**Kick-off: autonomous industrial floor sweeper**

Our warehouse and factory customers can't find staff to sweep their aisles. We will build a self-driving sweeper that also vacuums dust, works among people and returns to its dock alone. Plan on 200 a year. It is a middle-priced product: cost matters, but stoppages matter more.

**Targets**
- Sweep a path of at least 800 mm, right up to a wall, and vacuum at least 700 mm of it. Cover 2,000 m²/h on straight runs, for 3 hours per charge.
- Pick up screws, wood chips and fine dust. Hold 20 kg and at least 25 litres, emptied by one person without tools. Exhaust air to dust class M.
- Pass a 1,000 mm doorway. At most 850 mm long, 1,500 mm tall and 80 kg empty.
- Climb 10% ramps fully loaded and cross 15 mm thresholds, in dry halls at 0 to 35 °C.
- Find its way over goods stacked 1 m high. Warn people with light on the floor at least 1.5 m ahead.
- Stop for people and, from full speed, short of an open dock edge. Have an emergency stop. One person must be able to push a dead machine away.
- Survive 250 N down on whatever it is pushed by, a 500 N knock low at the front, a 300 N snag at its widest point, and 250 N upward on a sweeping tool that runs onto a board.
- Worn sweeping tools are changed on site with no more than a hex key.

**Must fit**
- The existing dock: two spring shoes on the centre line, 396 and 426 mm above the floor, with 40 mm of reach, 20 A, for 24 V class batteries.

**Means**
We have a machine builder's usual machining, welding, sheet-metal and assembly shops, and suppliers of castings, forgings, mouldings, formed plastics, printed parts, rubber, tube, springs, electronics and drives.

## Design

**A wide path from a narrow body**

The doorway and the swept path pull against each other. A main roller as wide as the 800 mm path, with 44 mm each side for its bearing, belt and cover, makes a body 888 mm wide. It still leaves 44 mm unswept along each wall. I use a 500 mm roller instead, with two 250 mm side brushes on arms. Folded in, the brushes stay within the 690 mm bumper. Swung out 60 degrees, they sweep about 896 mm and overlap the roller's ends.

From the front come castor, roller, drive wheels and suction bar. Drive wheels amidships between two castors would turn on the spot more neatly, but a threshold under one castor can then unload them. With one castor and two drive wheels, all three always carry.

The roller throws its sweepings up and back into a hopper between the drives, which pulls out at the tail. A hopper ahead of the roller would take the room in which the side brushes fold.

**Two kinds of dirt**

Suction alone would spare the roller. But lifting screws takes some 20 m/s, and through a slot 700 x 6 mm that is 300 m³/h. Wood chips wouldn't enter the slot at all. So the roller takes the litter and air takes only the dust. The blower draws 160 m³/h through a bought 1.5 m² class M cassette. Of this, 90 m³/h comes from the suction bar, where it rises at 0.025 / (0.78 x 0.006) = 5 m/s. The rest keeps the roller's tunnel under suction. A sloping partition gives the dust its own room under the filter, and a shaker beats the pleats clean into it.

The bar runs on two small rollers and floats 8 mm down and 22 mm up. It has no powered lift, so it trails on the floor all the time. That saves an actuator and costs wear, of its rollers and of the lips at floor joints.

The roller turns at 750 rpm. Its 180 W motor gives 0.57 N m, and a 15:60 belt at 96% makes that 2.2 N m, or 22 N at the bristles. Motor and roller share one swing frame, so the belt keeps its length. A screw actuator carries the frame, lifts the roller 35 mm and follows its wear down by 20 mm. Even if the frame's 6 kg all hung at the roller, the rod would carry 59 x 140 / 65 = 127 N, against 300 N rated.

**Going and stopping**

At the brief's limit, 100 kg on a 10% ramp needs 98 N, plus about 20 N of rolling drag: 5.9 N m at each 200 mm wheel. A 100 W motor on a 40:1 gearbox gives 0.32 x 40 x 0.8 = 10 N m, 20 at peak, and 75 rpm, which is 0.79 m/s. The wheel overhangs its bearings. With 490 N on it, the outer 6004 carries 490 x 51 / 21 = 1.2 kN, well below its static rating of about 5 kN.

Spring-applied brakes hold 10 N m per wheel: 200 N on 94 kg, or 2.1 m/s². From 0.8 m/s that takes 0.15 m, plus 0.12 m for 0.15 s of reaction. The front drop sensors see an edge 460 mm before the castor reaches it. A safety relay reads both stop buttons, the drop sensors, bumper, hopper switch and scanner. It opens two contactors in series, and the brakes close.

The bumper's 12 mm of give is good for only 0.07 m/s. The scanner must therefore slow the machine near anything it sees. It looks out through a 30 mm slot round the front. To keep that slot clear, the body hangs from an upper frame by its roof.

Three hours at an estimated 390 W is 1,170 Wh. Lead-acid at 35 Wh/kg, four fifths usable, would weigh 42 kg, half the allowed mass. A 25.6 V, 60 Ah lithium iron phosphate pack weighs 12.5 kg. One of 50 Ah would save 2 kg, but not last the three hours once it has aged.

**What holds and what lets go**

A brush that runs onto a board puts 250 x 108 mm = 27 N m on its arm's pivot. The arm is weakest beside the actuator's window, where two 11 x 5 mm ribs carry 20.5 N m at 223 MPa. That leaves S235 almost no margin, so the arm is S355. The pivot's M12 thread sees about 250 MPa and is C45. At the disc's edge, 158 mm out, the same 250 N makes 360 MPa in both, above S355's 355 and plain C45's 305 or so: ribs and thread must be thicker. A spring holds the arm out, so it yields inward. Outward it does not yield: a 300 N snag on the bristles, 183 mm outside the pivot, would pull with about 1,300 N along a rod rated at 300. The rod must get a release.

The suction bar is the widest rigid part, 870 mm over its guard rollers. Rather than make it stiff, I let it go. Each of its two pins snaps out of a nylon clip at an estimated 230 N, which a snag of 230 x 534 / 652 = 188 N at a guard roller reaches. The bar then comes off rearward and is pushed back by hand.

The bumper hangs on four 18 mm posts. A 500 N knock in the middle, shared evenly, bends each with 9.6 N m, or 17 MPa. At a corner, an outer post takes about 600 N, or 84 MPa, against 240 for 6061-T6. The handle is 28 x 2 mm tube. With 250 N at its very end it sees 44 MPa, of 6063-T6's 170.

**Two hundred a year**

The chassis is laser-cut, bent and TIG-welded 5052 sheet, mostly 2 and 3 mm, with a 5 mm front deck. It needs no tools of its own but a welding jig, and steel would weigh three times as much at these thicknesses. The body, 960 mm tall, is rotomoulded HDPE with a 4 mm wall. An injection mould of that size can't repay itself here, and vacuum forming can't close the shape in one piece. HDPE moves: 0.15 mm/m K over 0.9 m and 17 K is 2.3 mm. The flanks therefore float on 9 mm sleeves in 14 mm holes. That gives 2.5 mm each way, too close for a guessed coefficient and shop temperature, so the holes must be wider.

The open covers are vacuum-formed or hot-bent 3 mm ABS. The camera bay and sensor cradle are deep and cupped, and I expect simple moulds to beat printing. Light trays, contact block and clips are printed in nylon. Shafts, hubs and posts are turned. I buy wheels, gearboxes, motors, castor, brushes, blower, filter, actuators and sensors.

**Leads, assembly, service**

Leads leave the sealed electronics box through split plates, so plugs pass. Those for the brushes, the lift and the low front sensors run down through two grommeted slots in the scanner deck, with free loops to the moving arms. Two 32 mm hoses join bar and filter box; their lower ends only push on, so they let go when the bar comes off.

The welded chassis takes running gear, roller, skirts and bar first, then filter box, hopper, battery and frame. The body is lowered over everything, and the covers follow. The electronics box is closed near the end, through the rear door's opening. To change the roller's brush, the right cover comes off with a hex key, then four thumb screws free the idler and a door, and two half shells slide out. Side brushes snap off, and each arm's pivot pin screws down by up to 10 mm to follow their wear.

**Against the brief**

- **Sweeping:** path met, 896 mm, 13 mm beyond the guard rollers on each side. Vacuum width met, 780 mm. Rate met, 0.79 x 0.896 x 3,600 = 2,500 m²/h. Pickup to be tested.
- **Run time:** to be tested. Aged to 80%, a 50 Ah pack would give 2.6 h and miss it. The 60 Ah pack then gives 60 x 25.6 x 0.8 / 390 = 3.15 h. That is only 5% over, and a hall near 0 °C may use it up, so the real draw and an old pack's charge at 0 °C must be measured before its size is fixed. A wider one won't fit: its tray ends 2 mm short of the frame's feet.
- **Hopper:** 20 kg met on paper, on two welded rails: 113 N in the middle of each 205 mm span makes 73 MPa, against 190 for 5052-H32. 25 litres is met only as gross volume, 29: about 17 lie below the mouth on the litter side, so litter alone misses it. The litter side must grow by 8 litres below the mouth, into the 114 mm of length still free. A contact edge on the hopper's back needs part of that length too, so their fit must be worked out, and rearing again. One person empties it by hand, but full it weighs about 23 kg. With its floor only 100 mm up, it must slide onto a trolley that raises and tips it, not be lifted by hand. Such a trolley goes with each machine; which one is still to be chosen. The filter is class M; the machine's exhaust is to be tested.
- **Size and mass:** size met, mass to be weighed. 870 mm wide with brushes folded, 736 long over the hopper's grip, 1,352 tall; the larger hopper and its edge must stay within 850 long. The limit is 80 kg; my estimates add up to about 74, and the changes still to come must fit into the other 6.
- **Ramps:** torque met, 7 of 10 N m per wheel with the roller's drag. Grip and rearing with a full hopper aren't shown; the centre of mass must be worked out for them. **Thresholds:** to be tested. The chassis clears them, with 26 mm under the belt guard, but the 100 mm castor needs a run-up. The suction bar's foam hangs 5 mm above the floor, 1 mm at its ends, and must be dragged over until its 40 mm rollers climb.
- **Heat:** to be tested. I expect the electronics box about 18 K over the hall.
- **Sight and warning:** met. The lidar looks out at 1.2 m and the blue spot falls about 1.75 m ahead.
- **Stopping:** edge met on paper, 0.27 m of the 0.46 m, if the tyres grip; to be tested on dust. Stopping for people is missed low at the front and at the tail; elsewhere it is to be tested. An emergency stop at the rear alone would be out of reach from the front, so a second sits on the front panel, 850 mm up. The drop sensors don't just tell the controller: each has a contact that opens at an edge and trips the relay. The scanner's slot, 332 mm up, passes over anyone lying down. Lower down, the front wall and side plates would block its view past the flanks, so it stays, and a second scanner must look out low at the front. Its place, clear of the castor's swing, has to be worked out. Backing out of the dock is blind: the controller holds it to 0.07 m/s, but the tail needs contact edges like the front one. They must sit on the hopper's back and on the suction bar, with leads that unplug, so that both still come off.
- **Pushing it dead:** levers release the brakes; the effort is to be tested.
- **Loads:** the bumper's posts hold on paper. The side brush's arm and pin miss at the disc's edge, until they are thickened; the deck and the weld above that pin are to be tested. At the guard rollers the snag is met by letting go, with the release force to be tested; at a swung-out brush it is missed until the rod lets go too. The handle tube is met; its plastic wall, and rearing under 250 N, are to be tested. Rollers behind the axle catch the machine if it rears.
- **Brush change:** met for the roller. Side brushes change by hand, but a pivot pin that was let down for wear needs two spanners to go back up, so there it is missed. The pin must be turned and locked with a hex key instead; how has to be worked out. **Dock:** met, with contacts at 396 and 426 mm, 19 mm behind the bumper's face; finding it alone is to be tested.
- **Cost:** not costed; parts, tools and hours must be priced before release. **Stoppages:** not shown; they need an endurance run.

**What comes next**

1. Work out what the model that follows doesn't have yet: the larger litter side, the tail's contact edges, the low front scanner, a thicker pivot pin that a hex key turns and locks, stronger arm ribs, a release in the arm's rod, and wider holes in the flanks.
2. Hold its release until all of them are in.

design.py (build123d, millimetres) builds the pieces and their assembly, and ends with product, the parts list, where each made piece names the folder of its shop programs. Part 1 of 5:

FILE: design.py
"""Autonomous industrial sweeper-vacuum. x across, y rearward from the bumper's face, z up from the floor."""

from functools import cache
from math import acos, asin, atan2, cos, degrees, hypot, pi, radians, sin, sqrt, tan

from build123d import *


# ---------------------------------------------------------------- main sizes
LENGTH, WIDTH, HEIGHT, SUCTION_WIDTH = 730, 690, 1352, 800
SIDES = (-1, 1)  # left and right, seen from the front
CASTOR_Y, ROLLER_Y, AXLE_Y, TRACK = 170, 380, 540, 620  # stations of the running gear
WHEEL_D, WHEEL_W, TYRE, ROLLER_D, ROLLER_L = 200, 50, 12, 200, 500
AXLE_Z, ROLLER_Z = WHEEL_D / 2, ROLLER_D / 2

# ---------------------------------------------------------------- skin
HALF, FRONT, REAR = 295, 35, 722
SKIRT_Z, HOUSING_Z, SLOT_Z, BODY_Z, NECK_Z, ROOF_Z = 156, 75, 332, 362, 1050, 1322
CROWN_R, CORNER_R, REAR_R, ROOF_R, SILL_R = 1100, 100, 80, 55, 10
LEAN = {"side": (900, 8), "front": (975, 15), "rear": (900, 20)}  # where each face starts to curve in, and its angle above the neck
WALL, COVER, LAP, ARCH_GAP = 4, 3, 1, 9  # rotomoulded wall, formed wall, gap under a cover, gap round a tyre
MOULDED, DRAFT, FLARE = 2.5, 1, 3  # wall and taper of the small plastic parts; draft of the lower housing's flanks
CORNER_Y = FRONT + CROWN_R - sqrt((CROWN_R - CORNER_R) ** 2 - (HALF - CORNER_R) ** 2)
BEADS, BEAD_R, BEAD_DEPTH = (560, 750), 60, 5  # stiffening beads along the flanks
PANEL_HALF, PANEL_FOOT, PANEL_Z, PANEL_KINK, PANEL_TOP = 226, 174, 458, 582, 1060
HEAD_Z, HEAD_TOP, HEAD_HALF, HEAD_TOP_HALF, HEAD_BACK = 1063, 1306, 224, 196, 124
NOSE_Z, NOSE_W, NOSE_H, NOSE_RISE, NOSE_R, NOSE_DRAFT = 1186, 172, 198, 28, 10, 18
DOME_V, DOME_D, EYE_V, CAMERA_V = 33, 96, -36, -76  # windows, measured up the nose's face from its middle
EYE, CAMERA = (72, 22, 20), (124, 26, 29)  # width, height, depth
PLUG_HOLE = 18  # behind each camera and the dome lidar: it passes a USB-C or an M12 plug
BAY_Z, BAY_FLOOR, BAY_FOOT, BAY_HALF, BAY_BACK = 946, 990, 68, 90, 125
BAY_R, BAY_BEND_R, CRADLE_R = COVER / 2, COVER, MOULDED / 2  # inside corners of the camera bay and the sensor cradle; their outsides have one wall more
STRIP_W, LONG_STRIP, LONG_Z, SHORT_STRIP, SHORT_X, SHORT_Z = 26, 296, 731, 104, 156, 956
SONAR_Z, CORNER_SONAR_Z, CORNER_SONAR_ANGLE, SONAR_D = 524, 184, 30, 24
CONTACT_Z, CONTACT_BLOCK, CONTACT_FACE, CONTACT, CONTACT_PITCH = 411, (150, 82), 11, (116, 14, 6), 30
SCOOP_Z, SCOOP_FOOT, SCOOP_HALF, SCOOP_ANGLE = 268, 112, 140, 14
SEAM_Y, NOTCH_Y, NOTCH_Z = 260, 88, 133  # end of the lower housing and its opening for the brush drives
LID_Y, LID, LID_FLANGE = 385, (326, 290), 26
DOOR_W, DOOR_Z, DOOR_LAP, HATCH_HALF, HATCH_Z = 424, (604, 1072), (14, 26), 196, 550  # service door and opening for the hopper
CONSOLE_Z, CONSOLE_X, RESET_Z, DISPLAY = 1215, 142, 1264, (190, 116)
FRONT_STOP_AT = (130, 850)  # x and z of the second stop button, on the front panel
HANDLE_Z, HANDLE_OUT, HANDLE_X, HANDLE_D, HANDLE_L = 1107, 38, 165, 28, 676
HANDLE_BORE = HANDLE_D + 0.6  # room for the tube's tolerance and its powder coat
LAMP_D, LAMP_L, LAMP_W, SPOT_X, SPOT_Z, SPOT_EAR = 60, 56, 66, 155, 1156, (56, 44)
SPOT_DIP, SPOT_TURN = 35, -12  # the blue spot falls on the floor 1.75 m ahead, near the middle
LINE_Y, LINE_Z, LINE_EAR, LINE_SPLAY = 215, 1068, (0, 52), 18
BUMPER_Z, BUMPER_H, BUMPER_D, BUMPER_R, BUMPER_END = 58, 30, 22, 75, 102
DROP_X, DROP_Z, DROP_WINDOW = 156, 258, 24  # the two dark windows beside the scoop
DROP_SENSOR, DROP_SPLAY, DROP_DIP, DROP_BACK, REAR_DROP = (34, 16, 14), 32, 36, 40, (165, 82)

# ---------------------------------------------------------------- chassis
DECK_T, PLATE, THIN, LIGHT = 5, 3, 2, 1.5  # aluminium sheet
SIDE_IN = 253
SIDE_OUT, SKIN_IN = SIDE_IN + PLATE, HALF - WALL
WALL_Y, STEP_Y, TUNNEL_Y, BULKHEAD_Y, TAIL_Y = 115, 266, 272, 496, 704
SILL_Z, DECK_Z, SHELF_Z, TOP_Z = 40, 135, 329, 510  # lower edge, front deck, scanner deck, top deck
DECK_TOP, TOP = DECK_Z + DECK_T, TOP_Z + PLATE
TAB_Y, SKIRT_SCREW_Z, SKIRT_TOP, RUBBER = 205, 49, 57, 3
MOUTH, MOUTH_Z, FLUE, FLUE_Y = (320, 110), 425, (320, 140), 600  # the hopper's inlet, and the top deck's opening under the filter
POST_D, BODY_POST_D, BODY_POSTS, HOUSING_POST = 14, 24, [(330, 420), (620, 420)], (162, 209)
COVER_POSTS = {s: [front, (320, 310), (625, 310), (625, 200)] for s, front in zip(SIDES, ((288, 92), (270, 150)))}
# The body hangs from its roof, from which its holes are drilled; its flanks stand clear of the posts and float on sleeves in wide holes
BODY_GAP, BODY_SLEEVE, BODY_HOLE, TAIL_CUT = 4, 9, 14, 16
FRONT_WAY, DECK_WAY, NOSE_WAY, WAY_SLOT, WAY_D = (150, 243), (146, 240), (95, 84), (130, 26), (44, 24)  # cable ways

# ---------------------------------------------------------------- running gear
SHAFT_D, COLLAR_D, WHEEL_BEARING, WHEEL_KEY = 20, 25, (20, 42, 12), (6, 6, 25)  # bearing 6004, key DIN 6885
SHAFT_IN, COLLAR, HUB_END, KEY_AT = -52, (30, 45), 77, (-28, 61)  # along the axle, from the side plate's outer face
BEARING_AT, SEAL_AT, HUB_PCD, HUB_FLANGE, HUB_PILOT, HUB_RIB = (-3, 18), 34, 68, 8, 50, 36
SEAT_PRESS = 0.02  # bearing seats N7
KEY_DEPTH, HUB_KEYWAY = (3.5, 3), 2.8  # DIN 6885, in the wheel's and the roller's shaft, and in the wheel
GEARBOX, GEARBOX_AT, GEAR_RATIO = (80, 88, 56), -31, 40
LEVER_Z, LEVER_L, LEVER_SWING = 242, 84, 30  # the brakes' hand release
CASTOR_D, CASTOR_TRAIL, CASTOR_HOLES = 100, 35, (80, 60)
PIVOT_Y, PIVOT_Z, BAR_Y, CROSS_BAR, LIFT, WEAR = 240, 175, 175, (25, 15), 35, 20  # the lift lets the roller down by up to WEAR, where it meets the stop screw
SWING_IN, SWING_T = SIDE_OUT + 3, 4
SWING_OUT = SWING_IN + SWING_T
ROLLER_BEARING, ROLLER_SQUARE, ROLLER_KEY, ROLLER_PILOT = (15, 35, 11), 16, (5, 5, 12), 10  # bearing 6202
JOURNAL_END, ROLLER_KEY_AT, ROLLER_PCD, ROLLER_BOSS = (-282, 269), -274, 56, 42
IDLER_PINS, IDLER_PIN_D, DOWEL_SEAT = ((268, 186), (312, 206)), 6, 5.98  # the dowels that place the idler plate, pressed into its arm
DOVETAIL = (21, 6, 9, 5)  # between the roller's shells: from the axis, neck, head, height
HATCH_R, HATCH_END, DOOR_SCREW_AT = ROLLER_D / 2 + 3, 424, ((266, 112), (400, 216), (456, 196))  # the opening for the roller's shells, on the right
BELT_PITCH, BELT_W, BELT_X, TEETH, CENTRES, BELT_SLOPE = 5, 15, -279.5, (15, 60), 221, 44  # HTD 635-5M-15
MOTOR_Y, MOTOR_Z = ROLLER_Y - CENTRES * cos(radians(BELT_SLOPE)), ROLLER_Z + CENTRES * sin(radians(BELT_SLOPE))
ARM_RADIUS = hypot(ROLLER_Y - PIVOT_Y, PIVOT_Z - ROLLER_Z)
LIFT_ANGLE = degrees(asin((PIVOT_Z - ROLLER_Z) / ARM_RADIUS) - asin((PIVOT_Z - ROLLER_Z - LIFT) / ARM_RADIUS))
WEAR_ANGLE = degrees(asin((PIVOT_Z - ROLLER_Z + WEAR) / ARM_RADIUS) - asin((PIVOT_Z - ROLLER_Z) / ARM_RADIUS))
LIFT_STROKE, WEAR_STROKE = (PIVOT_Y - BAR_Y) * tan(radians(LIFT_ANGLE)) - 0.6, (PIVOT_Y - BAR_Y) * tan(radians(WEAR_ANGLE))
STRIPE_STROKE = 1.5  # sets a new roller 3 into the floor, for a stripe 50 wide
LIFT_X, STOP_X, STOP_Z, STOP_T = 60, 238, 200, 8
BELT_GUARD_Y, BELT_GUARD_Z = (270, 450), (26, 160)
ROD_D, ROD_IN, ROD_OUT, ROD_EYE, ROD_HOME = 14, 76, 28, 18, 11  # as drawn, each rod stands ROD_HOME out from its inner end
PULL_PIN, PULL_CLIP, PIN_GRIP = (8, 40), (7, 14, 0.9), ROD_D + 0.4  # clip DIN 6799: groove, diameter, thickness
ACTUATOR_FOOT, ACTUATOR_L, ACTUATOR_HOLES = 57, 110, (-8, -95)
# Motors: body diameter, body length, flange, hole pitch, shaft diameter, shaft length
DRIVE_MOTOR, ROLLER_MOTOR, SHAKER_MOTOR = (52, 78, 56, 46, 8, 20), (62, 96, 66, 52, 8, 30), (34, 52, 40, 32, 6, 18)
MOTOR_FLANGE = 6

# ---------------------------------------------------------------- side brushes
ARM_X, ARM_Y, ARM_Z, ARM_T, ARM_W, ARM_L, ARM_KNEE, ARM_TAIL = 265, 236, 54, 5, 72, 108, 70, 30
TILT, FOLDED, ARM_SWING, PIN_LEAN = 5, 25, 60, 2  # degrees
# Each arm's pin leans outward, so that the brush sinks as it swings out: folded in, its tips hang 1.5 clear; at work they are pressed down by 6 over a third of the rim.
# The pin screws into a boss under the deck: turned by its hexagon, it lets the brush down by up to 10 as it wears
TUFT_DROP, ARM_BOSS, JAM_NUT, PIN_THREAD = 41, (26, 16), (18, 6), 12
BRUSH_D, BRUSH_DISC, BRUSH_T, BRUSH_PILOT, BRUSH_PCD, BRUSH_DROP, GEARMOTOR_PCD = 250, 100, 6, 28, 52, 10, 42
PULL_Y, WINDOW = 40, (50, 26, 62)  # the actuator's line ahead of the pivot; window: width, from, to
PIN_OFFSET, PULL_X = (WINDOW[0] - PULL_PIN[0]) / 2, ARM_X + ARM_T * sin(radians(PIN_LEAN)) + 0.04
PIN_X = PULL_X - PULL_Y * tan(radians(FOLDED)) - PIN_OFFSET / cos(radians(FOLDED))
ARM_STROKE = PULL_X + PULL_Y * tan(radians(ARM_SWING - FOLDED)) - PIN_OFFSET / cos(radians(ARM_SWING - FOLDED)) - PIN_X
BUSH, BUSH_FLANGE, HUB_D, HUB_L, PIN_COLLAR, PIN_STUD = (12.15, 16.09, 4.2), (22, 2.5), 24, 48, (22, 4), 33
COLLAR_TOP, BOSS_FOOT = HUB_L + BUSH_FLANGE[1] + 0.5 + PIN_COLLAR[1], (DECK_Z - ARM_Z) / cos(radians(PIN_LEAN)) - ARM_BOSS[1]  # up the pin, from the arm
SPRING_WIRE, SPRING_D, SPRING_TURNS, SPRING_FREE, SPRING_L = 1.6, 14, 30.25, 71, 122  # it pulls with 59 N folded in, 34 N swung out
SPRING_ARM, SPRING_POST_D, SPRING_NECK, SPRING_GROOVE = 23, 5, 3.4, 15
HOOKED = (SPRING_NECK + SPRING_WIRE) / 2  # from a post's axis to the end of the spring

# ---------------------------------------------------------------- hopper, suction, filter and fan
# The hopper holds 29 litres. A sloping partition parts it: the roller throws its sweepings in below, and the hoses and the shaker fill the 8 litres above, open to the filter.
# The fan draws 160 m3/h and holds that part at 1.2 kPa under the room: 90 m3/h come through the two hoses, and holes at the partition's top let the rest through from the tunnel
SQUEEZED, FOAM = 7, 10  # soft foam, about 10 kPa at this squeeze
HOPPER_HALF, HOPPER_Y, HOPPER_Z = 188, (BULKHEAD_Y + THIN + SQUEEZED, 706), (100, TOP_Z - SQUEEZED)
RAMP = 5  # floor and rails rise toward the front: the hopper lifts onto its top gasket at the end of its way, and goes home one way round only
PARTITION_FOOT, THROTTLE_D, THROTTLE_X = 240, 12, (140, 158, 176)
GRIP_Z, GRIP_PITCH, GRIP_FOOT, SIDE_GRIP_AT, SIDE_GRIP, SIDE_GRIP_PITCH = 190, 128, 9, (618, 468), (92, 34, 24), 108
LATCH_AT, LATCH_W, LATCH_L, LATCH_T, LATCH_RAMP, PEG_D = ((0, 524), (-72, 84)), 26, 46, 3, (9, 10), 4.2  # the ramp's width and angle
HOPPER_SWITCH, SWITCH_Z, STRAP_AT = (40, 40, 66), 330, (60, 86)  # the switch has the standard 40 x 40 face
BAR, BAR_AT_Y, BAR_Z, BAR_SCREW_X = (40, 25, 2), 668, 35, (-355, -205, -70, 70, 205, 355)
BAR_TOP = BAR_Z + BAR[1]
# The suction bar runs on two rollers of its own and floats on two pins; struck at a guard roller, a pin snaps out of its clip rearward, at about 230 N
BAR_RISE, BAR_FALL, BAR_PIN_X, BAR_PIN_D, CLIP_Z, CLIP_H, CLIP_PAD, CLIP_THROAT, HANGER_X, HANGER_T = 22, 8, 267, 14, 113, 50, 8, 13, 290, 4
NOZZLE, SUCTION_HOLE, SUCTION_PITCH = 6, 12, 44  # the air rises through the slot at 5 m/s
HOSE_X, HOSE_D, HOSE_LAP, SPIGOT_L, ELBOW_Z, ELBOW_L = 222, 32, 26, 22, 535, 60
GUARD_X, GUARD_D, TIP_Y, TIP_D, ROLLER_BORE = 385, 100, 714, 40, 10.2
BOX, BOX_H, BOX_FLANGE, FILTER_Z, STUD_X, FILTER_NUT = (330, 160), 182, 18, 643, 146, (13, 80)
FILTER_TOP, PLEAT_Z = FILTER_Z - 3.5, FILTER_Z - 13.5
FAN_Z, SCROLL_H, SCROLL_TOP, SCROLL_R, OUTLET_Y, IMPELLER_D = TOP + BOX_H + THIN, 39, 42, (60, 70, 76), 114, 108
FAN_MOTOR, IMPELLER_Z, BOSS_D, TAPPING_HOLE = (64, 22), 20.5, 8.4, 3.4
SHAKER_X, SHAKER_Z, SHAKER_W, MOUNT, MOUNT_Y = -70, 664, 84, (15, 20), 33
STAND_X = SHAKER_X + THIN + MOUNT[1]

# ---------------------------------------------------------------- battery, frame and electrics
BATTERY, BATTERY_Y = (296, 168, 216), 386
FRAME_X, FRAME_Y, TUBE, FOOT_T, RUNG_Z, FOOT_BOLT_Y = 176, 335, 25, 6, (800, 1160), (292, 378)
CASE, CASE_Z, CASE_FLANGE, CASE_SEAL = (340, 400, 100), 980, 20, (3, 2)  # the seal: free and squeezed
LID_SCREW_AT = ((110, -212), (182, -170), (182, -60), (182, 50))  # all in line with the service door; the lid's top edge is hooked
CASE_Y = FRAME_Y + TUBE / 2 + 1
ENTRY, ENTRY_DEPTH, ENTRY_PITCH, ENTRY_WAYS, ENTRY_ROWS = (264, 34), 72, 20, 13, (64, 80)
STANDOFF, BOARD_T, BOARD_R, BOARD_HOLE, VOLTS = 10, 1.6, 2, 3.2, 25.6
# Units in the electronics box: middle (u to the left, v up) and size
UNITS = {"Computer": ((80, 112), (150, 96, 40)), "Contactor": ((-60, 22), (48, 60, 42)), "Precharge resistor": ((-98, -44), (22, 60, 22)), "Safety relay": ((-134, -8), (45, 100, 42)),
         "Traction driver": ((88, -120), (140, 76, 28)), "Motor driver": ((-30, -120), (72, 76, 28))}
DRIVER_PITCH, CONTACTOR_PITCH = 86, 66
BOARDS = {"Controller": ((-82, 108), (150, 104)), "Distribution": ((62, -8), (190, 116))}
# Sockets, from the middle of their board
SOCKETS = {"Controller": {"logic supply": (-57, -42), "motor supply": (-43, -42), "right brush": (-29, -42), "right arm": (-14, -42), "lift": (14, -42), "left arm": (29, -42), "left brush": (44, -42), "shaker": (58, -42),
                          "right sonar": (-56, 43), "front sonar": (-41, 43), "left sonar": (-26, 43), "battery bus": (-12, 43), "right front drop": (13, 43), "right rear drop": (26, 43), "left rear drop": (39, 43), "left front drop": (52, 43),
                          "spot": (-66, -16), "right line": (-66, 0), "right strip": (-66, 16), "long strip": (66, -16), "left strip": (66, 0), "left line": (66, 16), "drive bus": (-64, 29), "computer": (64, 29), "drop contacts": (-66, -29)},
           "Distribution": {"battery": (-80, 16), "contactor": (-80, -18), "charger": (-54, 48), "safety relay": (-33, 48), "logic supply": (-14, 48), "computer": (70, 48),
                            "motor supply": (-48, -48), "fan": (-20, -48), "roller": (22, -48), "traction": (56, -48)}}
LED_W, LED_PLUG, CABLE_BEND = 20, 17, 3.5  # the plug from its board's end; a cable's bend radius in diameters

ALU, BAR_ALU, PROFILE = "aluminium 5052-H32", "aluminium 6061-T6", "aluminium 6063-T6"
STEEL, STRONG_STEEL, STAINLESS = "mild steel S235", "structural steel S355", "stainless steel 304"
X, Y, Z = Vector(1, 0, 0), Vector(0, 1, 0), Vector(0, 0, 1)
UP, DOWN = (Align.CENTER, Align.CENTER, Align.MIN), (Align.CENTER, Align.CENTER, Align.MAX)
CUT, FLIP = Mode.SUBTRACT, Rot(180, 0, 0)
CLEAR = {3: 3.4, 4: 4.5, 5: 5.5, 6: 6.6, 8: 9, 10: 11}  # clearance holes, ISO 273
CLINCH = {4: (5.4, 7.9, 2), 5: (6.4, 8.7, 2), 6: (8.7, 11, 4)}  # self-clinching nuts: shank, body, height
RIVET_NUT = {5: (7, 10, 11), 8: (11, 16, 15)}  # blind rivet nuts: shank, flange, length


# ================================================================ helpers
def seat(at, way, across=None):
    """A place on a face, with its z axis pointing out of the work."""
    return Location(Plane(at, x_dir=across, z_dir=way))


def shifted(seats, by):
    return [s * Pos(0, 0, by) for s in seats]


def behind(seats, grip):
    """The places of the nuts on the far side of a grip."""
    return [s * FLIP for s in shifted(seats, -grip)]


def within(frames, seats):
    return [f * s for f in frames for s in seats]


def circle_of(pcd, count, z, start=45):
    return [Rot(0, 0, start + 360 * k / count) * Pos(pcd / 2, 0, z) for k in range(count)]


def corners(w, h, z=0):
    return [Pos(a * w / 2, b * h / 2, z) for a in SIDES for b in SIDES]


def drill(seats, d, depth, over=0):
    """Holes into the part being built, from the seats inward."""
    with Locations(*shifted(seats, over)):
        Cylinder(d / 2, depth + over, align=DOWN, mode=CUT)


def block(xs, ys, zs, mode=Mode.ADD):
    """A box between two values along each axis."""
    with Locations([tuple((a + b) / 2 for a, b in (xs, ys, zs))]):
        Box(*(abs(b - a) for a, b in (xs, ys, zs)), mode=mode)


def outline(plane, points, radius=0):
    with BuildSketch(plane) as s:
        Polygon(*points, align=None)
        if radius:
            fillet(s.vertices(), radius)
    return s.sketch


def symmetric(points):
    """The right half of an outline, completed by its mirror image."""
    return [*points, *((-u, v) for u, v in reversed(points))]


def window(plane, middle, size, radius):
    with BuildSketch(plane) as s:
        with Locations([middle]):
            RectangleRounded(*size, radius)
    return s.sketch


def hexagon(flats):
    with BuildSketch() as s:
        RegularPolygon(flats / 2, 6, major_radius=False)
    return s.sketch


def turned(*points, mode=Mode.ADD):
    """Revolves the section of (diameter, z) points about z."""
    revolve(outline(Plane.XZ, [(d / 2, z) for d, z in points]), Axis.Z, mode=mode)


def bent(plane, points, t, radius=None):
    """The section of a bent sheet, from the corners of its middle line."""
    with BuildSketch(plane) as s:
        with BuildLine():
            FilletPolyline(*points, radius=(radius or t + (t >= 3)) + t / 2)
        trace(line_width=t)
    return s.sketch


def taper(plane, a, ra, b, rb):
    """Two circles and the web between their tangents."""
    way, spread = atan2(b[1] - a[1], b[0] - a[0]), acos((ra - rb) / hypot(b[0] - a[0], b[1] - a[1]))
    rim = lambda c, r, t: (c[0] + r * cos(way + t), c[1] + r * sin(way + t))
    with BuildSketch(plane) as s:
        with BuildLine():
            ThreePointArc(rim(a, ra, spread), rim(a, ra, pi), rim(a, ra, -spread))
            Line(rim(a, ra, -spread), rim(b, rb, -spread))
            ThreePointArc(rim(b, rb, -spread), rim(b, rb, 0), rim(b, rb, spread))
            Line(rim(b, rb, spread), rim(a, ra, spread))
        make_face()
    return s.sketch


def boss(places, d, height):
    """Drafted bosses on the part being built."""
    with Locations(*places):
        Cone(d / 2, d / 2 - height * tan(radians(DRAFT)), height, align=UP)


def cored(seats, d, depth):
    """Moulded holes for tapping screws; they narrow inward."""
    with Locations(*(s * FLIP for s in seats)):
        Cone(d / 2 + 0.05, d / 2 + 0.05 - depth * tan(radians(0.6)), depth, align=UP, mode=CUT)


def border(faces):
    """The edges round a patch of faces."""
    edges = [e for face in faces for e in face.edges()]
    return ShapeList(e for e in edges if edges.count(e) == 1)


def across(y):
    """The upright plane at y, drawn in x and z."""
    return Plane.XZ.offset(-y)


# ================================================================ the skin, from which all covers are cut
def inset(z, face, out=0):
    """How far a face of the skin, or of its offset, has leant in at height z."""
    knee, angle = LEAN[face][0], radians(LEAN[face][1])
    r = (NECK_Z - knee) / sin(angle)
    if z < NECK_Z:
        return r - sqrt((r + out) ** 2 - max(z - knee, 0) ** 2)
    return r * (1 - cos(angle)) + (z - NECK_Z) * tan(angle) - out / cos(angle)


def plan(z, out=0):
    """The skin's section at height z: a crowned front, flat flanks and round corners."""
    half, front, rear = HALF - inset(z, "side", out), FRONT + inset(z, "front", out), REAR - inset(z, "rear", out)
    flank = front + CROWN_R + out - sqrt((CROWN_R + out) ** 2 - half ** 2)
    with BuildSketch(Plane.XY.offset(z)) as s:
        with BuildLine():
            ThreePointArc((-half, flank), (0, front), (half, flank))
            Polyline((half, flank), (half, rear), (-half, rear), (-half, flank))
        make_face()
        fillet(s.vertices().sort_by(Axis.Y)[:2], CORNER_R + out)
        fillet(s.vertices().sort_by(Axis.Y)[-2:], REAR_R + out)
    return s.sketch


@cache
def skin(out=0):
    knee = LEAN["side"][0]
    with BuildPart() as p:
        extrude(plan(BODY_Z - out, out), knee - BODY_Z + out, dir=Z)
        loft([plan(knee + k * (NECK_Z - knee) / 10, out) for k in range(11)])
        loft([plan(NECK_Z + k * (ROOF_Z + out - NECK_Z) / 3, out) for k in range(4)])
        fillet(p.faces().sort_by(Axis.Z)[-1].edges(), ROOF_R + out)
        fillet(p.faces().sort_by(Axis.Z)[0].edges(), SILL_R + out)
    return p.part


def on_front(x, z):
    """The place on the skin's crowned front at x and z, with its own x level."""
    slope, depth = (inset(z + 0.1, "front") - inset(z - 0.1, "front")) / 0.2, sqrt(CROWN_R ** 2 - x ** 2)
    return seat((x, FRONT + inset(z, "front") + CROWN_R - depth, z), (x, -depth, slope * depth), (depth, x, 0))


def on_rear(x, z):
    angle = radians(LEAN["rear"][1]) * (z > NECK_Z)
    return seat((x, REAR - inset(z, "rear"), z), (0, cos(angle), sin(angle)), -X)


def on_flank(side, y, z):
    angle = radians(LEAN["side"][1]) * (z > NECK_Z)
    return seat((side * (HALF - inset(z, "side")), y, z), (side * cos(angle), 0, sin(angle)), side * Y)


def on_corner(side, angle, z):
    way = Vector(side * sin(radians(angle)), -cos(radians(angle)), 0)
    return seat(Vector(side * (HALF - CORNER_R), CORNER_Y, z) + way * CORNER_R, way)


def ramp(y, over=0):
    """The height at y of the hopper's underside, or of a face that lies so far over it."""
    return HOPPER_Z[0] + (HOPPER_Y[1] - y) * tan(radians(RAMP)) + over / cos(radians(RAMP))


def flare(y, out=0):
    """Half the width of the lower housing at y: its flanks open rearward by their draft."""
    return HALF - CORNER_R + (CORNER_R + COVER - WALL + out) / cos(radians(FLARE)) + (y - CORNER_Y) * tan(radians(FLARE))


# ================================================================ places: each list drills the holes and puts the fasteners
HERE = Pos(0, 0, 0)
AXLES = [seat((s * SIDE_OUT, AXLE_Y, AXLE_Z), s * X, s * Y) for s in SIDES]
HUB_BOLTS = circle_of(HUB_PCD, 4, HUB_FLANGE)
ON_GEARBOX = seat((0, GEARBOX[1] / 2, GEARBOX_AT), -Y, X)  # a motor's z axis is its shaft
DRIVE_MOTORS = within(AXLES, [ON_GEARBOX])
DRIVE_MOTOR_SCREWS = behind(corners(DRIVE_MOTOR[3], DRIVE_MOTOR[3]), MOTOR_FLANGE)
CASTOR = Pos(0, CASTOR_Y, DECK_Z)
CASTOR_BOLTS = within([CASTOR], corners(*CASTOR_HOLES, DECK_T))
BRAKE_LEVERS = shifted(DRIVE_MOTORS, AXLE_Z + GEARBOX[1] / 2 - LEVER_Z)
POSTS = [seat((s * SIDE_OUT, y, z), s * X) for s in SIDES for y, z in (*COVER_POSTS[s], HOUSING_POST)]
THICK_POSTS = [seat((s * SIDE_OUT, y, z), s * X) for s in SIDES for y, z in BODY_POSTS]
COVER_SCREWS = [seat((s * (SKIN_IN + COVER), y, z), s * X) for s in SIDES for y, z in COVER_POSTS[s]]
BODY_SCREWS = [on_flank(s, y, z) for s in SIDES for y, z in BODY_POSTS]
HOUSING_SCREWS = [*(seat((s * flare(HOUSING_POST[0] + 5), *HOUSING_POST), s * X) for s in SIDES),
                  *(seat((s * flare(TAB_Y), TAB_Y, SHELF_Z - 18), (s * cos(radians(FLARE)), -sin(radians(FLARE)), 0), Z) for s in SIDES)]
SHELF_SCREWS = [Pos(x, WALL_Y + 19, SHELF_Z + THIN) for x in (-220, -110, 110, 220)]
SCANNER = seat((0, WALL_Y, SHELF_Z - 1), -Y, X)
SCANNER_SCREWS = behind([SCANNER * Pos(s * 18, -30, 0) for s in SIDES], PLATE)
CROSS_SKIRT_X, SIDE_SKIRT_Y = (-230, -115, 0, 115, 230), (290, 335, 435, 480)
FLAP_SCREWS = [seat((x, TUNNEL_Y - RUBBER - THIN, SKIRT_SCREW_Z), -Y) for x in CROSS_SKIRT_X]
REAR_SKIRT_SCREWS = [seat((x, BULKHEAD_Y + 2 * THIN + RUBBER, SKIRT_SCREW_Z), Y) for x in CROSS_SKIRT_X]
SKIRT_X = {-1: -SIDE_OUT, 1: SIDE_OUT + LIGHT}  # the right skirt hangs on the roller's door
SIDE_SKIRT_SCREWS = [seat((SKIRT_X[s] + s * (RUBBER + THIN), y, SKIRT_SCREW_Z), s * X) for s in SIDES for y in SIDE_SKIRT_Y]
ROLLER_DOOR_SCREWS = [seat((SKIRT_X[1], y, z), X) for y, z in DOOR_SCREW_AT]
EARTH_SCREW = seat((STRAP_AT[0], BULKHEAD_Y + 2 * THIN, STRAP_AT[1]), Y)

PIVOTS = [seat((s * SIDE_OUT, PIVOT_Y, PIVOT_Z), s * X) for s in SIDES]
ROLLER = seat((0, ROLLER_Y, ROLLER_Z), X, Y)
ROLLER_ENDS = [seat((x, ROLLER_Y, ROLLER_Z), s * X, s * Y) for s, x in zip(SIDES, (-SWING_OUT, SWING_OUT + SWING_T))]
IDLER_DOWELS = [seat((SWING_OUT + SWING_T, y, z), X) for y, z in IDLER_PINS]
IDLER_SCREW = seat((IDLER_DOWELS[0].position + IDLER_DOWELS[1].position) / 2, X)
ROLLER_END_SCREWS = circle_of(ROLLER_PCD, 3, 4, 90)
BAR_SCREWS = [seat((s * SWING_OUT, BAR_Y + k * 7, PIVOT_Z), s * X) for s in SIDES for k in SIDES]
ROLLER_DRIVE = seat((-SWING_IN, MOTOR_Y, MOTOR_Z), -X, -Y)
ROLLER_MOTOR_SCREWS = within([ROLLER_DRIVE], corners(ROLLER_MOTOR[3], ROLLER_MOTOR[3], SWING_T))
LIFT_DRIVE = seat((LIFT_X, WALL_Y + PLATE + ACTUATOR_FOOT, PIVOT_Z + CROSS_BAR[1] / 2 + ROD_OUT), -Z, X)
ARM_DRIVES = [seat((s * (PIN_X - ROD_EYE), ARM_Y - PULL_Y, DECK_Z - ACTUATOR_FOOT), s * X, s * Y) for s in SIDES]
ACTUATOR_FEET = [seat((0, ACTUATOR_FOOT, z), Y) for z in ACTUATOR_HOLES]
ACTUATOR_SCREWS = shifted(within([LIFT_DRIVE], ACTUATOR_FEET), PLATE) + shifted(within(ARM_DRIVES, ACTUATOR_FEET), DECK_T)

ARM_AXES = [Pos(s * ARM_X, ARM_Y, ARM_Z) * Rot(0, s * PIN_LEAN, 0) for s in SIDES]
ARMS = [pin * Rot(0, 0, -s * FOLDED) for s, pin in zip(SIDES, ARM_AXES)]
ARM_TIP = Pos(0, -ARM_KNEE, ARM_T / 2) * Rot(TILT, 0, 0) * Pos(0, ARM_KNEE - ARM_L, -ARM_T / 2)  # on the arm's underside
BRUSHES = within(ARMS, [ARM_TIP])
GEARMOTOR_SCREWS = behind(circle_of(GEARMOTOR_PCD, 4, 0), 0)
BRUSH_PEGS = circle_of(BRUSH_PCD, 3, -BRUSH_DROP, 60)
HUB_SCREW = seat((13, 0, -16.5), X)
BUFFERS = [Pos(*tuple((arm * Pos(-s * 38, -ARM_L - 6, 50)).position)[:2], DECK_TOP) for s, arm in zip(SIDES, ARMS)]
ARM_POST = Pos(0, SPRING_ARM, ARM_T)
SPRINGS = [seat((arm * ARM_POST * Pos(0, 0, SPRING_GROOVE)).position + s * HOOKED * X, -s * X, Y) for s, arm in zip(SIDES, ARMS)]
TUNNEL_POSTS = [seat((at.position.X - s * (SPRING_L - HOOKED), TUNNEL_Y, at.position.Z), -Y) for s, at in zip(SIDES, SPRINGS)]

DECK_WAYS, NOSE_WAYS = [Pos(s * DECK_WAY[0], DECK_WAY[1], DECK_TOP) for s in SIDES], [Pos(*NOSE_WAY, DECK_TOP)]
HANGERS = [Pos(s * x, y, DECK_TOP) for s in SIDES for x, y in ((45, 62), (170, 74))]
# A drop sensor looks along its z axis
DROP_WINDOWS = [on_front(s * DROP_X, DROP_Z) * Pos(0, 0, COVER - WALL) for s in SIDES]
ON_DROP_BRACKET = seat((0, 0, 0), -Y.rotate(Axis.X, DROP_DIP), -Z.rotate(Axis.X, DROP_DIP))
DROP_BRACKETS = [Pos(w.position) * Rot(0, 0, s * DROP_SPLAY) * Pos(DROP_BACK * Y.rotate(Axis.X, DROP_DIP)) for s, w in zip(SIDES, DROP_WINDOWS)]
DROP_HANG = SHELF_Z - DROP_BRACKETS[0].position.Z
DROP_BRACKET_SCREWS = [Pos(5, y, DROP_HANG + THIN) for y in (4, 20)]
FRONT_DROPS = within(DROP_BRACKETS, [ON_DROP_BRACKET])
REAR_DROPS = [seat((s * REAR_DROP[0], HOPPER_Y[1] + DROP_SENSOR[1] / 2, REAR_DROP[1]), -Z, -X) for s in SIDES]
DROP_SCREWS = [seat((s * 12, -DROP_SENSOR[1] / 2, DROP_SENSOR[2] / 2), -Y) for s in SIDES]  # in its side
BAR_CLIPS = [seat((s * BAR_PIN_X, BAR_AT_Y, CLIP_Z), s * Z, s * X) for s in SIDES]
CLIP_SLEEVE, CLIP_WASHER = (6.4, 9, CLIP_PAD), (6.4, 12, 1.6)  # steel sleeves take the bolts' preload off the nylon
CLIP_BOLTS = [seat((SIDE_OUT + CLIP_PAD - BAR_PIN_X, -46, k * 13), X) for k in SIDES]
SUCTION_BOLTS = within(BAR_CLIPS, CLIP_BOLTS)
BAR_PINS = [Pos(s * BAR_PIN_X, BAR_AT_Y, CLIP_Z + CLIP_H / 2 + BAR_FALL) for s in SIDES]
TIP_AXLES = [seat((s * HANGER_X, TIP_Y, TIP_D / 2), -s * X) for s in SIDES]
LIP_BOLTS = [seat((x, BAR_AT_Y - BAR[0] / 2 - RUBBER - THIN, BAR_Z + BAR[1] / 2), -Y) for x in BAR_SCREW_X]
GUARD_AXLES = [Pos(s * GUARD_X, BAR_AT_Y, BAR_TOP) for s in SIDES]
SPIGOTS = [Pos(s * HOSE_X, BAR_AT_Y, BAR_TOP - BAR[2]) for s in SIDES]
ELBOW_LEGS = [leg for s in SIDES for leg in (seat((s * (HOSE_X - ELBOW_L), FLUE_Y, ELBOW_Z), s * X, Z), seat((s * HOSE_X, FLUE_Y, ELBOW_Z - ELBOW_L), Z, s * X))]
GRIP_SCREWS = [seat((s * GRIP_PITCH / 2, HOPPER_Y[1] + GRIP_FOOT, GRIP_Z), Y) for s in SIDES]
SIDE_GRIPS = [seat((s * HOPPER_HALF, *SIDE_GRIP_AT), s * X, s * Y) for s in SIDES]
SIDE_GRIP_SCREWS = [Pos(s * SIDE_GRIP_PITCH / 2, 0, THIN) for s in SIDES]
SWITCH_SEAT = seat((HOPPER_HALF + 3 + HOPPER_SWITCH[0] / 2, BULKHEAD_Y + THIN, SWITCH_Z), Y, X)
SWITCH_FEET = behind([Pos(0, s * 12, 0) for s in SIDES], 0)
RAIL_Y = (BULKHEAD_Y + THIN + 0.2, HOPPER_Y[1] - PLATE)
RAILS = [Pos(s * (HOPPER_HALF + 2), sum(RAIL_Y) / 2, ramp(sum(RAIL_Y) / 2)) * Rot(-RAMP, 0, 0) * Rot(0, 0, 90 - 90 * s) for s in SIDES]
LATCHES = [seat((x, HOPPER_Y[1], z), Y, s * X) for s, (x, z) in zip(SIDES, LATCH_AT)]
LATCH_PEGS = within(LATCHES, [Pos((LATCH_W + PEG_D) / 2, (LATCH_W + PEG_D) / 2, 0)])  # one peg stops a latch both shut and open

FILTER_BOX = [Pos(0, FLUE_Y, TOP) * Rot(0, 0, a) for a in (0, 180)]
BOX_SCREWS = [Pos(x, BOX[1] / 2 + 10, LIGHT) for x in (-130, 0, 130)]
FAN_PLATE_SCREWS = [Pos(x, BOX[1] / 2 - 12, BOX_H + THIN) for x in (-135, 135)]
STUDS = [seat((s * STUD_X, FLUE_Y, FILTER_Z + THIN), -Z) for s in SIDES]
SHAKER = seat((SHAKER_X, FLUE_Y, SHAKER_Z), X, Y)
SHAKER_SCREWS = within([SHAKER], corners(SHAKER_MOTOR[3], SHAKER_MOTOR[3], THIN))
MOUNTS = [SHAKER * Pos(s * MOUNT_Y, 0, THIN) for s in SIDES]
FAN = Pos(0, FLUE_Y, FAN_Z)
SCROLL_BOSSES = [Pos(x, y, 0) for x, y in ((-53, 48), (-57, -53), (64, -51), (86, 50))]
SHAKER_WAY = (-140, FLUE_Y)

BATTERY_TOP = TOP + THIN + BATTERY[2]
STRAP_SCREWS = [Pos(0, BATTERY_Y + s * (BATTERY[1] / 2 + 15), TOP + THIN) for s in SIDES]
FUSE = Pos(0, BATTERY_Y + 30, BATTERY_TOP + 2 * THIN)
FOOT_BOLTS = [Pos(s * FRAME_X, y, TOP + FOOT_T) for s in SIDES for y in FOOT_BOLT_Y]
RAIL_Z = ROOF_Z - WALL - 1 - TUBE
LID_SCREWS = [Pos(s * FRAME_X, LID_Y + k * 95, ROOF_Z + COVER) for s in SIDES for k in SIDES]
CASE_BACK = seat((0, CASE_Y, CASE_Z), Y, -X)
CASE_SCREWS = [Pos(s * 120, z - CASE_Z, LIGHT) for s in SIDES for z in RUNG_Z]
CASE_RIM_HOLES = [Pos(s * u, v, 0) for s in SIDES for u, v in LID_SCREW_AT]
CASE_LID_SCREWS = shifted(CASE_RIM_HOLES, CASE[2] + CASE_SEAL[1] + LIGHT)
ENTRIES = [seat((-s * CASE[0] / 2, 0, ENTRY_DEPTH), -s * X, Y) for s in SIDES]
UNIT_AT = {name: [Pos(*middle, LIGHT)] for name, (middle, size) in UNITS.items()}
UNIT_AT["Motor driver"].append(Pos(-DRIVER_PITCH, 0, 0) * UNIT_AT["Motor driver"][0])
UNIT_AT["Contactor"].append(Pos(0, -CONTACTOR_PITCH, 0) * UNIT_AT["Contactor"][0])
UNIT_FEET = {name: behind([Pos(0, s * (size[1] / 2 - 22), 0) for s in SIDES], 0) for name, (middle, size) in UNITS.items()}
UNIT_SCREWS = [s for name in UNITS for s in shifted(within(UNIT_AT[name], UNIT_FEET[name]), LIGHT)]
BOARD_AT = {name: Pos(*middle, STANDOFF) for name, (middle, size) in BOARDS.items()}
BOARD_HOLES = {name: [Pos(a * (w / 2 - 5), b * (h / 2 - 5), BOARD_T) for a in (-1, 0, 1) for b in SIDES] for name, (middle, (w, h)) in BOARDS.items()}
BOARD_SCREWS = [BOARD_AT[name] * hole for name in BOARDS for hole in BOARD_HOLES[name]]

PANEL_NUTS = [on_front(s * x, z) for s in SIDES for x, z in ((150, 484), (198, 760), (180, 1036))]
HEAD_NUTS = [on_front(s * x, z) for s in SIDES for x, z in ((170, 1086), (128, 1256))]
SPOT_FOOT = on_front(SPOT_X, SPOT_Z) * Rot(0, 0, SPOT_TURN)
LINE_FEET = [on_flank(s, LINE_Y, LINE_Z) for s in SIDES]
LAMP_BOLTS = [Pos(s * 14, 0, 0) for s in SIDES]
SPOT_NUTS, LINE_NUTS = within([SPOT_FOOT], LAMP_BOLTS), within(LINE_FEET, LAMP_BOLTS)
LAMP_BRACKETS = [SPOT_FOOT * Pos(0, 0, LAP + COVER), *shifted(LINE_FEET, LAP)]
LAMP_PIVOTS = [LAMP_BRACKETS[0] * Pos(0, *SPOT_EAR), *(b * Pos(0, *LINE_EAR) for b in LAMP_BRACKETS[1:])]
LAMPS = [LAMP_PIVOTS[0] * Rot(LEAN["front"][1] + SPOT_DIP, 0, 0), *(p * Rot(90 + LEAN["side"][1] - LINE_SPLAY, 0, 0) for p in LAMP_PIVOTS[1:])]
LAMP_SCREWS = within(LAMP_PIVOTS, [seat((s * (LAMP_W / 2 + THIN), 0, 0), s * X) for s in SIDES])
LAMP_WAYS = [on_front(SPOT_X - 42, SPOT_Z + 50), *(f * Pos(0, 62, 0) for f in LINE_FEET)]
DOOR_NUTS = [on_rear(s * (DOOR_W / 2 - DOOR_LAP[0]), z) for s in SIDES for z in (DOOR_Z[0] + 14, DOOR_Z[1] - 12)]
CONSOLE, STOP_BUTTON, ISOLATOR, ANTENNA = on_rear(0, CONSOLE_Z), on_rear(-CONSOLE_X, CONSOLE_Z), on_rear(CONSOLE_X, CONSOLE_Z), on_rear(0, HANDLE_Z)
RESET_BUTTON = on_rear(-CONSOLE_X, RESET_Z)
FRONT_STOP = on_front(*FRONT_STOP_AT) * Pos(0, 0, LAP + COVER)
DISPLAY_NUTS = within([CONSOLE], corners(DISPLAY[0] - 14, DISPLAY[1] - 14))
HANDLE_FEET = [on_rear(s * HANDLE_X, HANDLE_Z) for s in SIDES]
HANDLE_SCREWS = behind([Pos(0, s * 20, 0) for s in SIDES], 0)
HANDLE = seat((0, *tuple((HANDLE_FEET[0] * Pos(0, 0, HANDLE_OUT - (HANDLE_BORE - HANDLE_D) / 2)).position)[1:]), X)  # its set screws press it to one side of the bores
NOSE = on_front(0, NOSE_Z) * Pos(0, 0, LAP + COVER + NOSE_RISE)
DOME, EYE_AT, UP_CAMERA = Pos(0, DOME_V, -46), Pos(0, EYE_V, -1 - EYE[2]), Pos(0, CAMERA_V, -1 - CAMERA[2])
BAY_PAD = Pos(0, BAY_BACK - 20, 1038) * Rot(120, 0, 0)  # the lower camera looks 30 degrees down
SENSOR_SCREWS = behind([Pos(s * 22, 0, 0) for s in SIDES], 0)
STRIPS = [on_front(0, LONG_Z) * Rot(0, 0, 90), *(on_front(s * SHORT_X, SHORT_Z) for s in SIDES)]
STRIP_LENGTHS = [LONG_STRIP, SHORT_STRIP, SHORT_STRIP]
LED_Z, DIFFUSER_T = -18, 6
SONARS = [on_front(0, SONAR_Z) * Pos(0, 0, LAP + COVER), *(on_corner(s, CORNER_SONAR_ANGLE, CORNER_SONAR_Z) * Pos(0, 0, COVER - WALL) for s in SIDES)]
CONTACT_BASE = on_front(0, CONTACT_Z)
CONTACT_BOSSES = [Pos(0, s * 32, 0) for s in SIDES]
CONTACT_BLOCK_SCREWS = behind(within([CONTACT_BASE], CONTACT_BOSSES), WALL)
CONTACTS = [Pos(0, s * CONTACT_PITCH / 2, CONTACT_FACE - 1) for s in SIDES]
CONTACT_SCREWS, CONTACT_TERMINAL, LUG_BARREL = behind([Pos(s * 35, 0, 0) for s in SIDES], 0), FLIP, (-7.5, 0, 10)
SCOOP = seat((0, FRONT + WALL - COVER + 6, SCOOP_Z), (0, -cos(radians(SCOOP_ANGLE)), sin(radians(SCOOP_ANGLE))), X)


def led_screws(length):
    return behind([Pos(s * (length / 2 - 5), 0, 0) for s in SIDES], 0)


# ================================================================ chassis: TIG-welded aluminium sheet
def roller_slot():
    """The way of the roller's bearing, from worn to lifted, in y and z."""
    low, high = ((PIVOT_Y + sqrt(ARM_RADIUS ** 2 - (PIVOT_Z - z) ** 2), z) for z in (ROLLER_Z - WEAR, ROLLER_Z + LIFT + 5))
    return taper(Plane.XY, low, ROLLER_BOSS / 2 + 4, high, ROLLER_BOSS / 2 + 5)


def hatch_outline(r, end):
    """An arch round the front half of the roller, and square behind it, in y and z."""
    with BuildSketch() as s:
        with BuildLine():
            RadiusArc((ROLLER_Y - r, ROLLER_Z), (ROLLER_Y, ROLLER_Z + r), r)
            Polyline((ROLLER_Y, ROLLER_Z + r), (end, ROLLER_Z + r), (end, SILL_Z), (ROLLER_Y - r, SILL_Z), (ROLLER_Y - r, ROLLER_Z))
        make_face()
        fillet(s.vertices().group_by(Axis.X)[-1].sort_by(Axis.Y)[-1], 15)
    return s.sketch


def side_plate(side):
    """The left one has a window for the roller's motor, the right one the opening through which the roller's shells are changed."""
    mine = lambda seats: [seat((side * SIDE_OUT, s.position.Y, s.position.Z), side * X) for s in seats if s.position.X * side > 0]
    notch, tail = (BAR_AT_Y - 32, BAR_TOP + BAR_RISE), TAIL_Y - TAIL_CUT
    with BuildPart() as p:
        with BuildSketch(Plane.YZ.offset(SIDE_IN if side > 0 else -SIDE_OUT)):
            Polygon((WALL_Y, DECK_TOP), (TUNNEL_Y, DECK_TOP), (TUNNEL_Y, SILL_Z), (notch[0], SILL_Z), notch, (TAIL_Y, notch[1]), (TAIL_Y, SHELF_Z), (tail, SHELF_Z + TAIL_CUT), (tail, TOP),
                    (STEP_Y, TOP), (STEP_Y, SHELF_Z), (WALL_Y, SHELF_Z), align=None)
            if side < 0:
                with Locations((ROLLER_Y, (SILL_Z + ROLLER_Z) / 2 - 5)):
                    Rectangle(24, ROLLER_Z - SILL_Z + 10, mode=CUT)  # the shaft goes in from below
                add(roller_slot(), mode=CUT)
                add(outline(Plane.XY, [(MOTOR_Y + u, MOTOR_Z + v) for u, v in ((-46, -50), (50, -50), (50, 46), (-68, 46))], 6), mode=CUT)
            else:
                lug = DOOR_SCREW_AT[0]
                add(window(Plane.XY, (lug[0] + 2, lug[1]), (20, 36), 4))
                add(hatch_outline(HATCH_R, HATCH_END), mode=CUT)
                with Locations((HATCH_END, SILL_Z)):
                    Rectangle(2 * (SIDE_SKIRT_Y[-1] + 8 - HATCH_END), 2 * (SKIRT_TOP - SILL_Z), mode=CUT)  # room for the door's nuts
            with Locations((BAR_Y + 1, PIVOT_Z - 3)):
                RectangleRounded(38, 50, 4, mode=CUT)
            with Locations((AXLE_Y + 17, 286)):
                RectangleRounded(90, 162, 16, mode=CUT)
            with Locations((AXLE_Y, AXLE_Z)):
                Circle(HUB_PILOT / 2 + 0.1, mode=CUT)
        extrude(amount=PLATE)
        for seats, d in ((within(AXLES, HUB_BOLTS), CLEAR[6]), (PIVOTS, 10.2), (POSTS + THICK_POSTS, 8.2), (SIDE_SKIRT_SCREWS[:4], CLINCH[4][0]), (ROLLER_DOOR_SCREWS, CLINCH[5][0]), (SUCTION_BOLTS, CLINCH[6][0])):
            if mine(seats):
                drill(mine(seats), d, PLATE)
    return p.part


def make_side_plate():
    return side_plate(-1)


def make_hatch_side_plate():
    return side_plate(1)


def make_roller_door():
    """Shuts the opening on three thumb screws, and carries the right skirt."""
    with BuildPart() as p:
        with BuildSketch(Plane.YZ.offset(SIDE_OUT)):
            add(hatch_outline(HATCH_R + 5, BULKHEAD_Y - 2))
            add(taper(Plane.XY, DOOR_SCREW_AT[0], 8, (DOOR_SCREW_AT[0][0] + 24, DOOR_SCREW_AT[0][1]), 16))
            add(taper(Plane.XY, DOOR_SCREW_AT[1], 10, (DOOR_SCREW_AT[1][0], DOOR_SCREW_AT[1][1] - 24), 20))
            add(roller_slot(), mode=CUT)
        extrude(amount=LIGHT)
        drill(ROLLER_DOOR_SCREWS, CLEAR[5], LIGHT)
        drill(SIDE_SKIRT_SCREWS[4:], CLINCH[4][0], 10)
    return p.part


def make_tunnel():
    knee = SHELF_Z + 6
    with BuildPart() as p:
        extrude(bent(Plane.YZ, [(TUNNEL_Y + 1, SILL_Z), (TUNNEL_Y + 1, knee), (TUNNEL_Y + 0.25 + TOP_Z - knee, TOP_Z - 0.75)], THIN, 6), SIDE_IN, both=True)
        drill(FLAP_SCREWS, CLINCH[4][0], 10)
        drill(TUNNEL_POSTS, CLINCH[5][0], THIN)
    return p.part


def make_bulkhead():
    with BuildPart() as p:
        block((-SIDE_IN, SIDE_IN), (BULKHEAD_Y, BULKHEAD_Y + THIN), (SILL_Z, TOP_Z))
        extrude(window(across(BULKHEAD_Y), (0, MOUTH_Z), MOUTH, 15), THIN, dir=Y, mode=CUT)
        drill(REAR_SKIRT_SCREWS, CLINCH[4][0], 10)
        drill([EARTH_SCREW], CLINCH[5][0], 10)
        drill(shifted(within([SWITCH_SEAT], SWITCH_FEET), THIN), CLEAR[4], THIN)
    return p.part

def make_front_deck():
    edge, wing, clear = SKIN_IN - PLATE, SEAM_Y - 2, SWING_OUT + 3
    with BuildPart() as p:
        extrude(plan(DECK_Z, edge - HALF), DECK_T, dir=Z)
        extrude(outline(Plane.XY.offset(DECK_Z), symmetric([(HALF, 0), (HALF, wing), (clear, wing), (clear, ARM_Y + 16), (SIDE_OUT, ARM_Y + 16), (SIDE_OUT, TUNNEL_Y)])), DECK_T, dir=Z, mode=Mode.INTERSECT)
        drill(CASTOR_BOLTS + HANGERS, CLEAR[8], DECK_T)
        drill([Pos((pin * Pos(0, 0, DECK_TOP - ARM_Z)).position.X, ARM_Y, DECK_TOP) for pin in ARM_AXES], PIN_THREAD + 2, DECK_T)
        drill(ACTUATOR_SCREWS[2:] + BUFFERS, CLEAR[5], DECK_T)
        drill(DECK_WAYS, WAY_D[0], DECK_T)
        drill(NOSE_WAYS, WAY_D[1], DECK_T)
    return p.part


def make_front_wall():
    with BuildPart() as p:
        extrude(bent(Plane.YZ, [(WALL_Y + 1.5, DECK_TOP), (WALL_Y + 1.5, SHELF_Z - 1.5), (WALL_Y + 28, SHELF_Z - 1.5)], PLATE), SIDE_IN, both=True)
        for s in SIDES:
            extrude(window(across(WALL_Y), (s * 160, 230), (130, 130), 20), PLATE, dir=Y, mode=CUT)
        drill(SHELF_SCREWS, CLINCH[5][0], THIN + PLATE)
        drill(ACTUATOR_SCREWS[:2], CLEAR[5], PLATE)
        drill(SCANNER_SCREWS, CLEAR[4], PLATE)
    return p.part


def make_top_deck():
    rear = HOPPER_Y[1]
    with BuildPart() as p:
        extrude(bent(Plane.YZ, [(STEP_Y + 1.5, TOP_Z - 22), (STEP_Y + 1.5, TOP_Z + 1.5), (rear - 1.5, TOP_Z + 1.5), (rear - 1.5, HATCH_Z - 3)], PLATE), SIDE_IN, both=True)
        extrude(window(Plane.XY.offset(TOP_Z), (0, FLUE_Y), FLUE, 10), PLATE, mode=CUT)
        for s in SIDES:
            block((s * (SIDE_IN - 2 * TAIL_CUT), s * SIDE_IN), (TAIL_Y - TAIL_CUT, rear), (TOP_Z, HATCH_Z), CUT)  # room for the body's corners
        drill(within(FILTER_BOX, BOX_SCREWS), CLINCH[4][0], LIGHT + PLATE)
        drill(STRAP_SCREWS, CLINCH[6][0], THIN + PLATE)
        drill(FOOT_BOLTS, CLEAR[8], FOOT_T + PLATE)
        drill([Pos(s * HOSE_X, FLUE_Y, TOP) for s in SIDES], HOSE_D + 4, PLATE)
        drill(LATCHES[:1], CLEAR[6], PLATE)
        drill(LATCH_PEGS[:1], PEG_D, PLATE)
    return p.part


def make_hopper_rail():
    half = (RAIL_Y[1] - RAIL_Y[0]) / 2 / cos(radians(RAMP))
    with BuildPart() as p:
        extrude(bent(Plane.XZ, [(-44, -1), (1, -1), (1, 10)], THIN), half, both=True)
    return p.part


def make_rear_beam():
    top, rear = ramp(RAIL_Y[1] - 4, -THIN), HOPPER_Y[1]
    with BuildPart() as p:
        extrude(bent(Plane.YZ, [(rear - 18, top - 1.5), (rear - 1.5, top - 1.5), (rear - 1.5, BAR_TOP + 3)], PLATE), SIDE_IN, both=True)
        drill(LATCHES[1:], CLEAR[6], PLATE)
        drill(LATCH_PEGS[1:], PEG_D, PLATE)
        drill(shifted(within(REAR_DROPS, DROP_SCREWS), PLATE), CLEAR[3], PLATE)
        for s in SIDES:
            block((s * (HOSE_X - HOSE_D), s * SIDE_IN), (rear - PLATE, rear), (BAR_TOP, BAR_TOP + BAR_RISE), CUT)  # the spigot passes when the bar is knocked off
    return p.part


def tapped_post(d, gap, lead_in):
    top = SKIN_IN - SIDE_OUT - gap
    with BuildPart() as p:
        turned((0, -2.5), (7, -2.5), (8, -2), (8, 0), (d, 0), (d, top - lead_in), (d - 2 * lead_in, top), (0, top))
        drill([Pos(0, 0, top)], 5, 14)  # M5
    return p.part


def make_cover_post():
    return tapped_post(POST_D, 0, 0.5)


def make_body_post():
    return tapped_post(BODY_POST_D, BODY_GAP, 4)


def make_stop_tab():
    with BuildPart() as p:
        Box(2 * (SIDE_IN - STOP_X), 30, STOP_T, align=UP)
        fillet(p.edges().filter_by(Axis.Z).group_by(Axis.X)[0], 6)
        drill([Pos(0, 0, STOP_T)], 6, STOP_T)  # M6
    return p.part


def make_battery_tray():
    half = BATTERY[0] / 2 + 2
    with BuildPart() as p:
        extrude(bent(Plane.XZ, [(-half - 1, 30), (-half - 1, 1), (half + 1, 1), (half + 1, 30)], THIN), BATTERY[1] / 2, both=True)
        extrude(window(Plane.XY, (0, 0), (BATTERY[0] - 70, BATTERY[1] - 60), 15), THIN, mode=CUT)
    return p.part


def make_scanner_deck():
    edge, tab, level = SKIN_IN - 2 * THIN, -COVER - THIN / 2, SHELF_Z + THIN / 2 - HOUSING_SCREWS[2].position.Z
    with BuildPart() as p:
        extrude(plan(SHELF_Z, edge - HALF), THIN, dir=Z)
        extrude(outline(Plane.XY.offset(SHELF_Z), symmetric([(SCOOP_HALF + 12, 62), (SCOOP_HALF + 40, 40), (HALF, 40), (HALF, STEP_Y - 1)])), THIN, dir=Z, mode=Mode.INTERSECT)
        for screw_at in HOUSING_SCREWS[2:]:
            extrude(bent(Plane(screw_at * Location(Plane.XZ)), [(-10, tab), (level, tab), (level, tab - 20)], THIN), 15, both=True)
        drill(HOUSING_SCREWS[2:], CLINCH[5][0], 8)
        drill(SHELF_SCREWS, CLEAR[5], THIN)
        drill(within(DROP_BRACKETS, DROP_BRACKET_SCREWS), CLEAR[4], THIN)
        drill([Pos(0, WALL_Y - 25, SHELF_Z + THIN)], 48, THIN)
        for s in SIDES:
            extrude(window(Plane.XY.offset(SHELF_Z), (s * FRONT_WAY[0], FRONT_WAY[1]), WAY_SLOT, 12), THIN, mode=CUT)
    return p.part


# ================================================================ traction, along the axle from the side plate outward
def make_hub_housing():
    bore, width = WHEEL_BEARING[1] - SEAT_PRESS, WHEEL_BEARING[2]
    rib, start, end = (BEARING_AT[0] + width, BEARING_AT[1]), BEARING_AT[0] + 0.2, SEAL_AT + 8
    with BuildPart() as p:
        turned((bore + 1, start), (HUB_PILOT - 1, start), (HUB_PILOT, start + 0.5), (HUB_PILOT, 0), (82, 0), (82, HUB_FLANGE - 0.5), (81, HUB_FLANGE), (52, HUB_FLANGE), (52, end - 1), (50, end),
               (bore + 2, end), (bore, end - 1), (bore, rib[1]), (HUB_RIB, rib[1]), (HUB_RIB, rib[0]), (bore, rib[0]), (bore, start + 0.5))  # seats for two bearings 6004 and a lip seal
        drill(HUB_BOLTS, CLEAR[6], HUB_FLANGE)
    return p.part


def keyway(key, shaft_d, z, depth):
    """The slot for a DIN 6885 key, on the +y side of a shaft along z."""
    with BuildSketch(Plane((0, shaft_d / 2 - depth, z), x_dir=Z, z_dir=Y)) as s:
        SlotOverall(key[2], key[0])
    return s.sketch
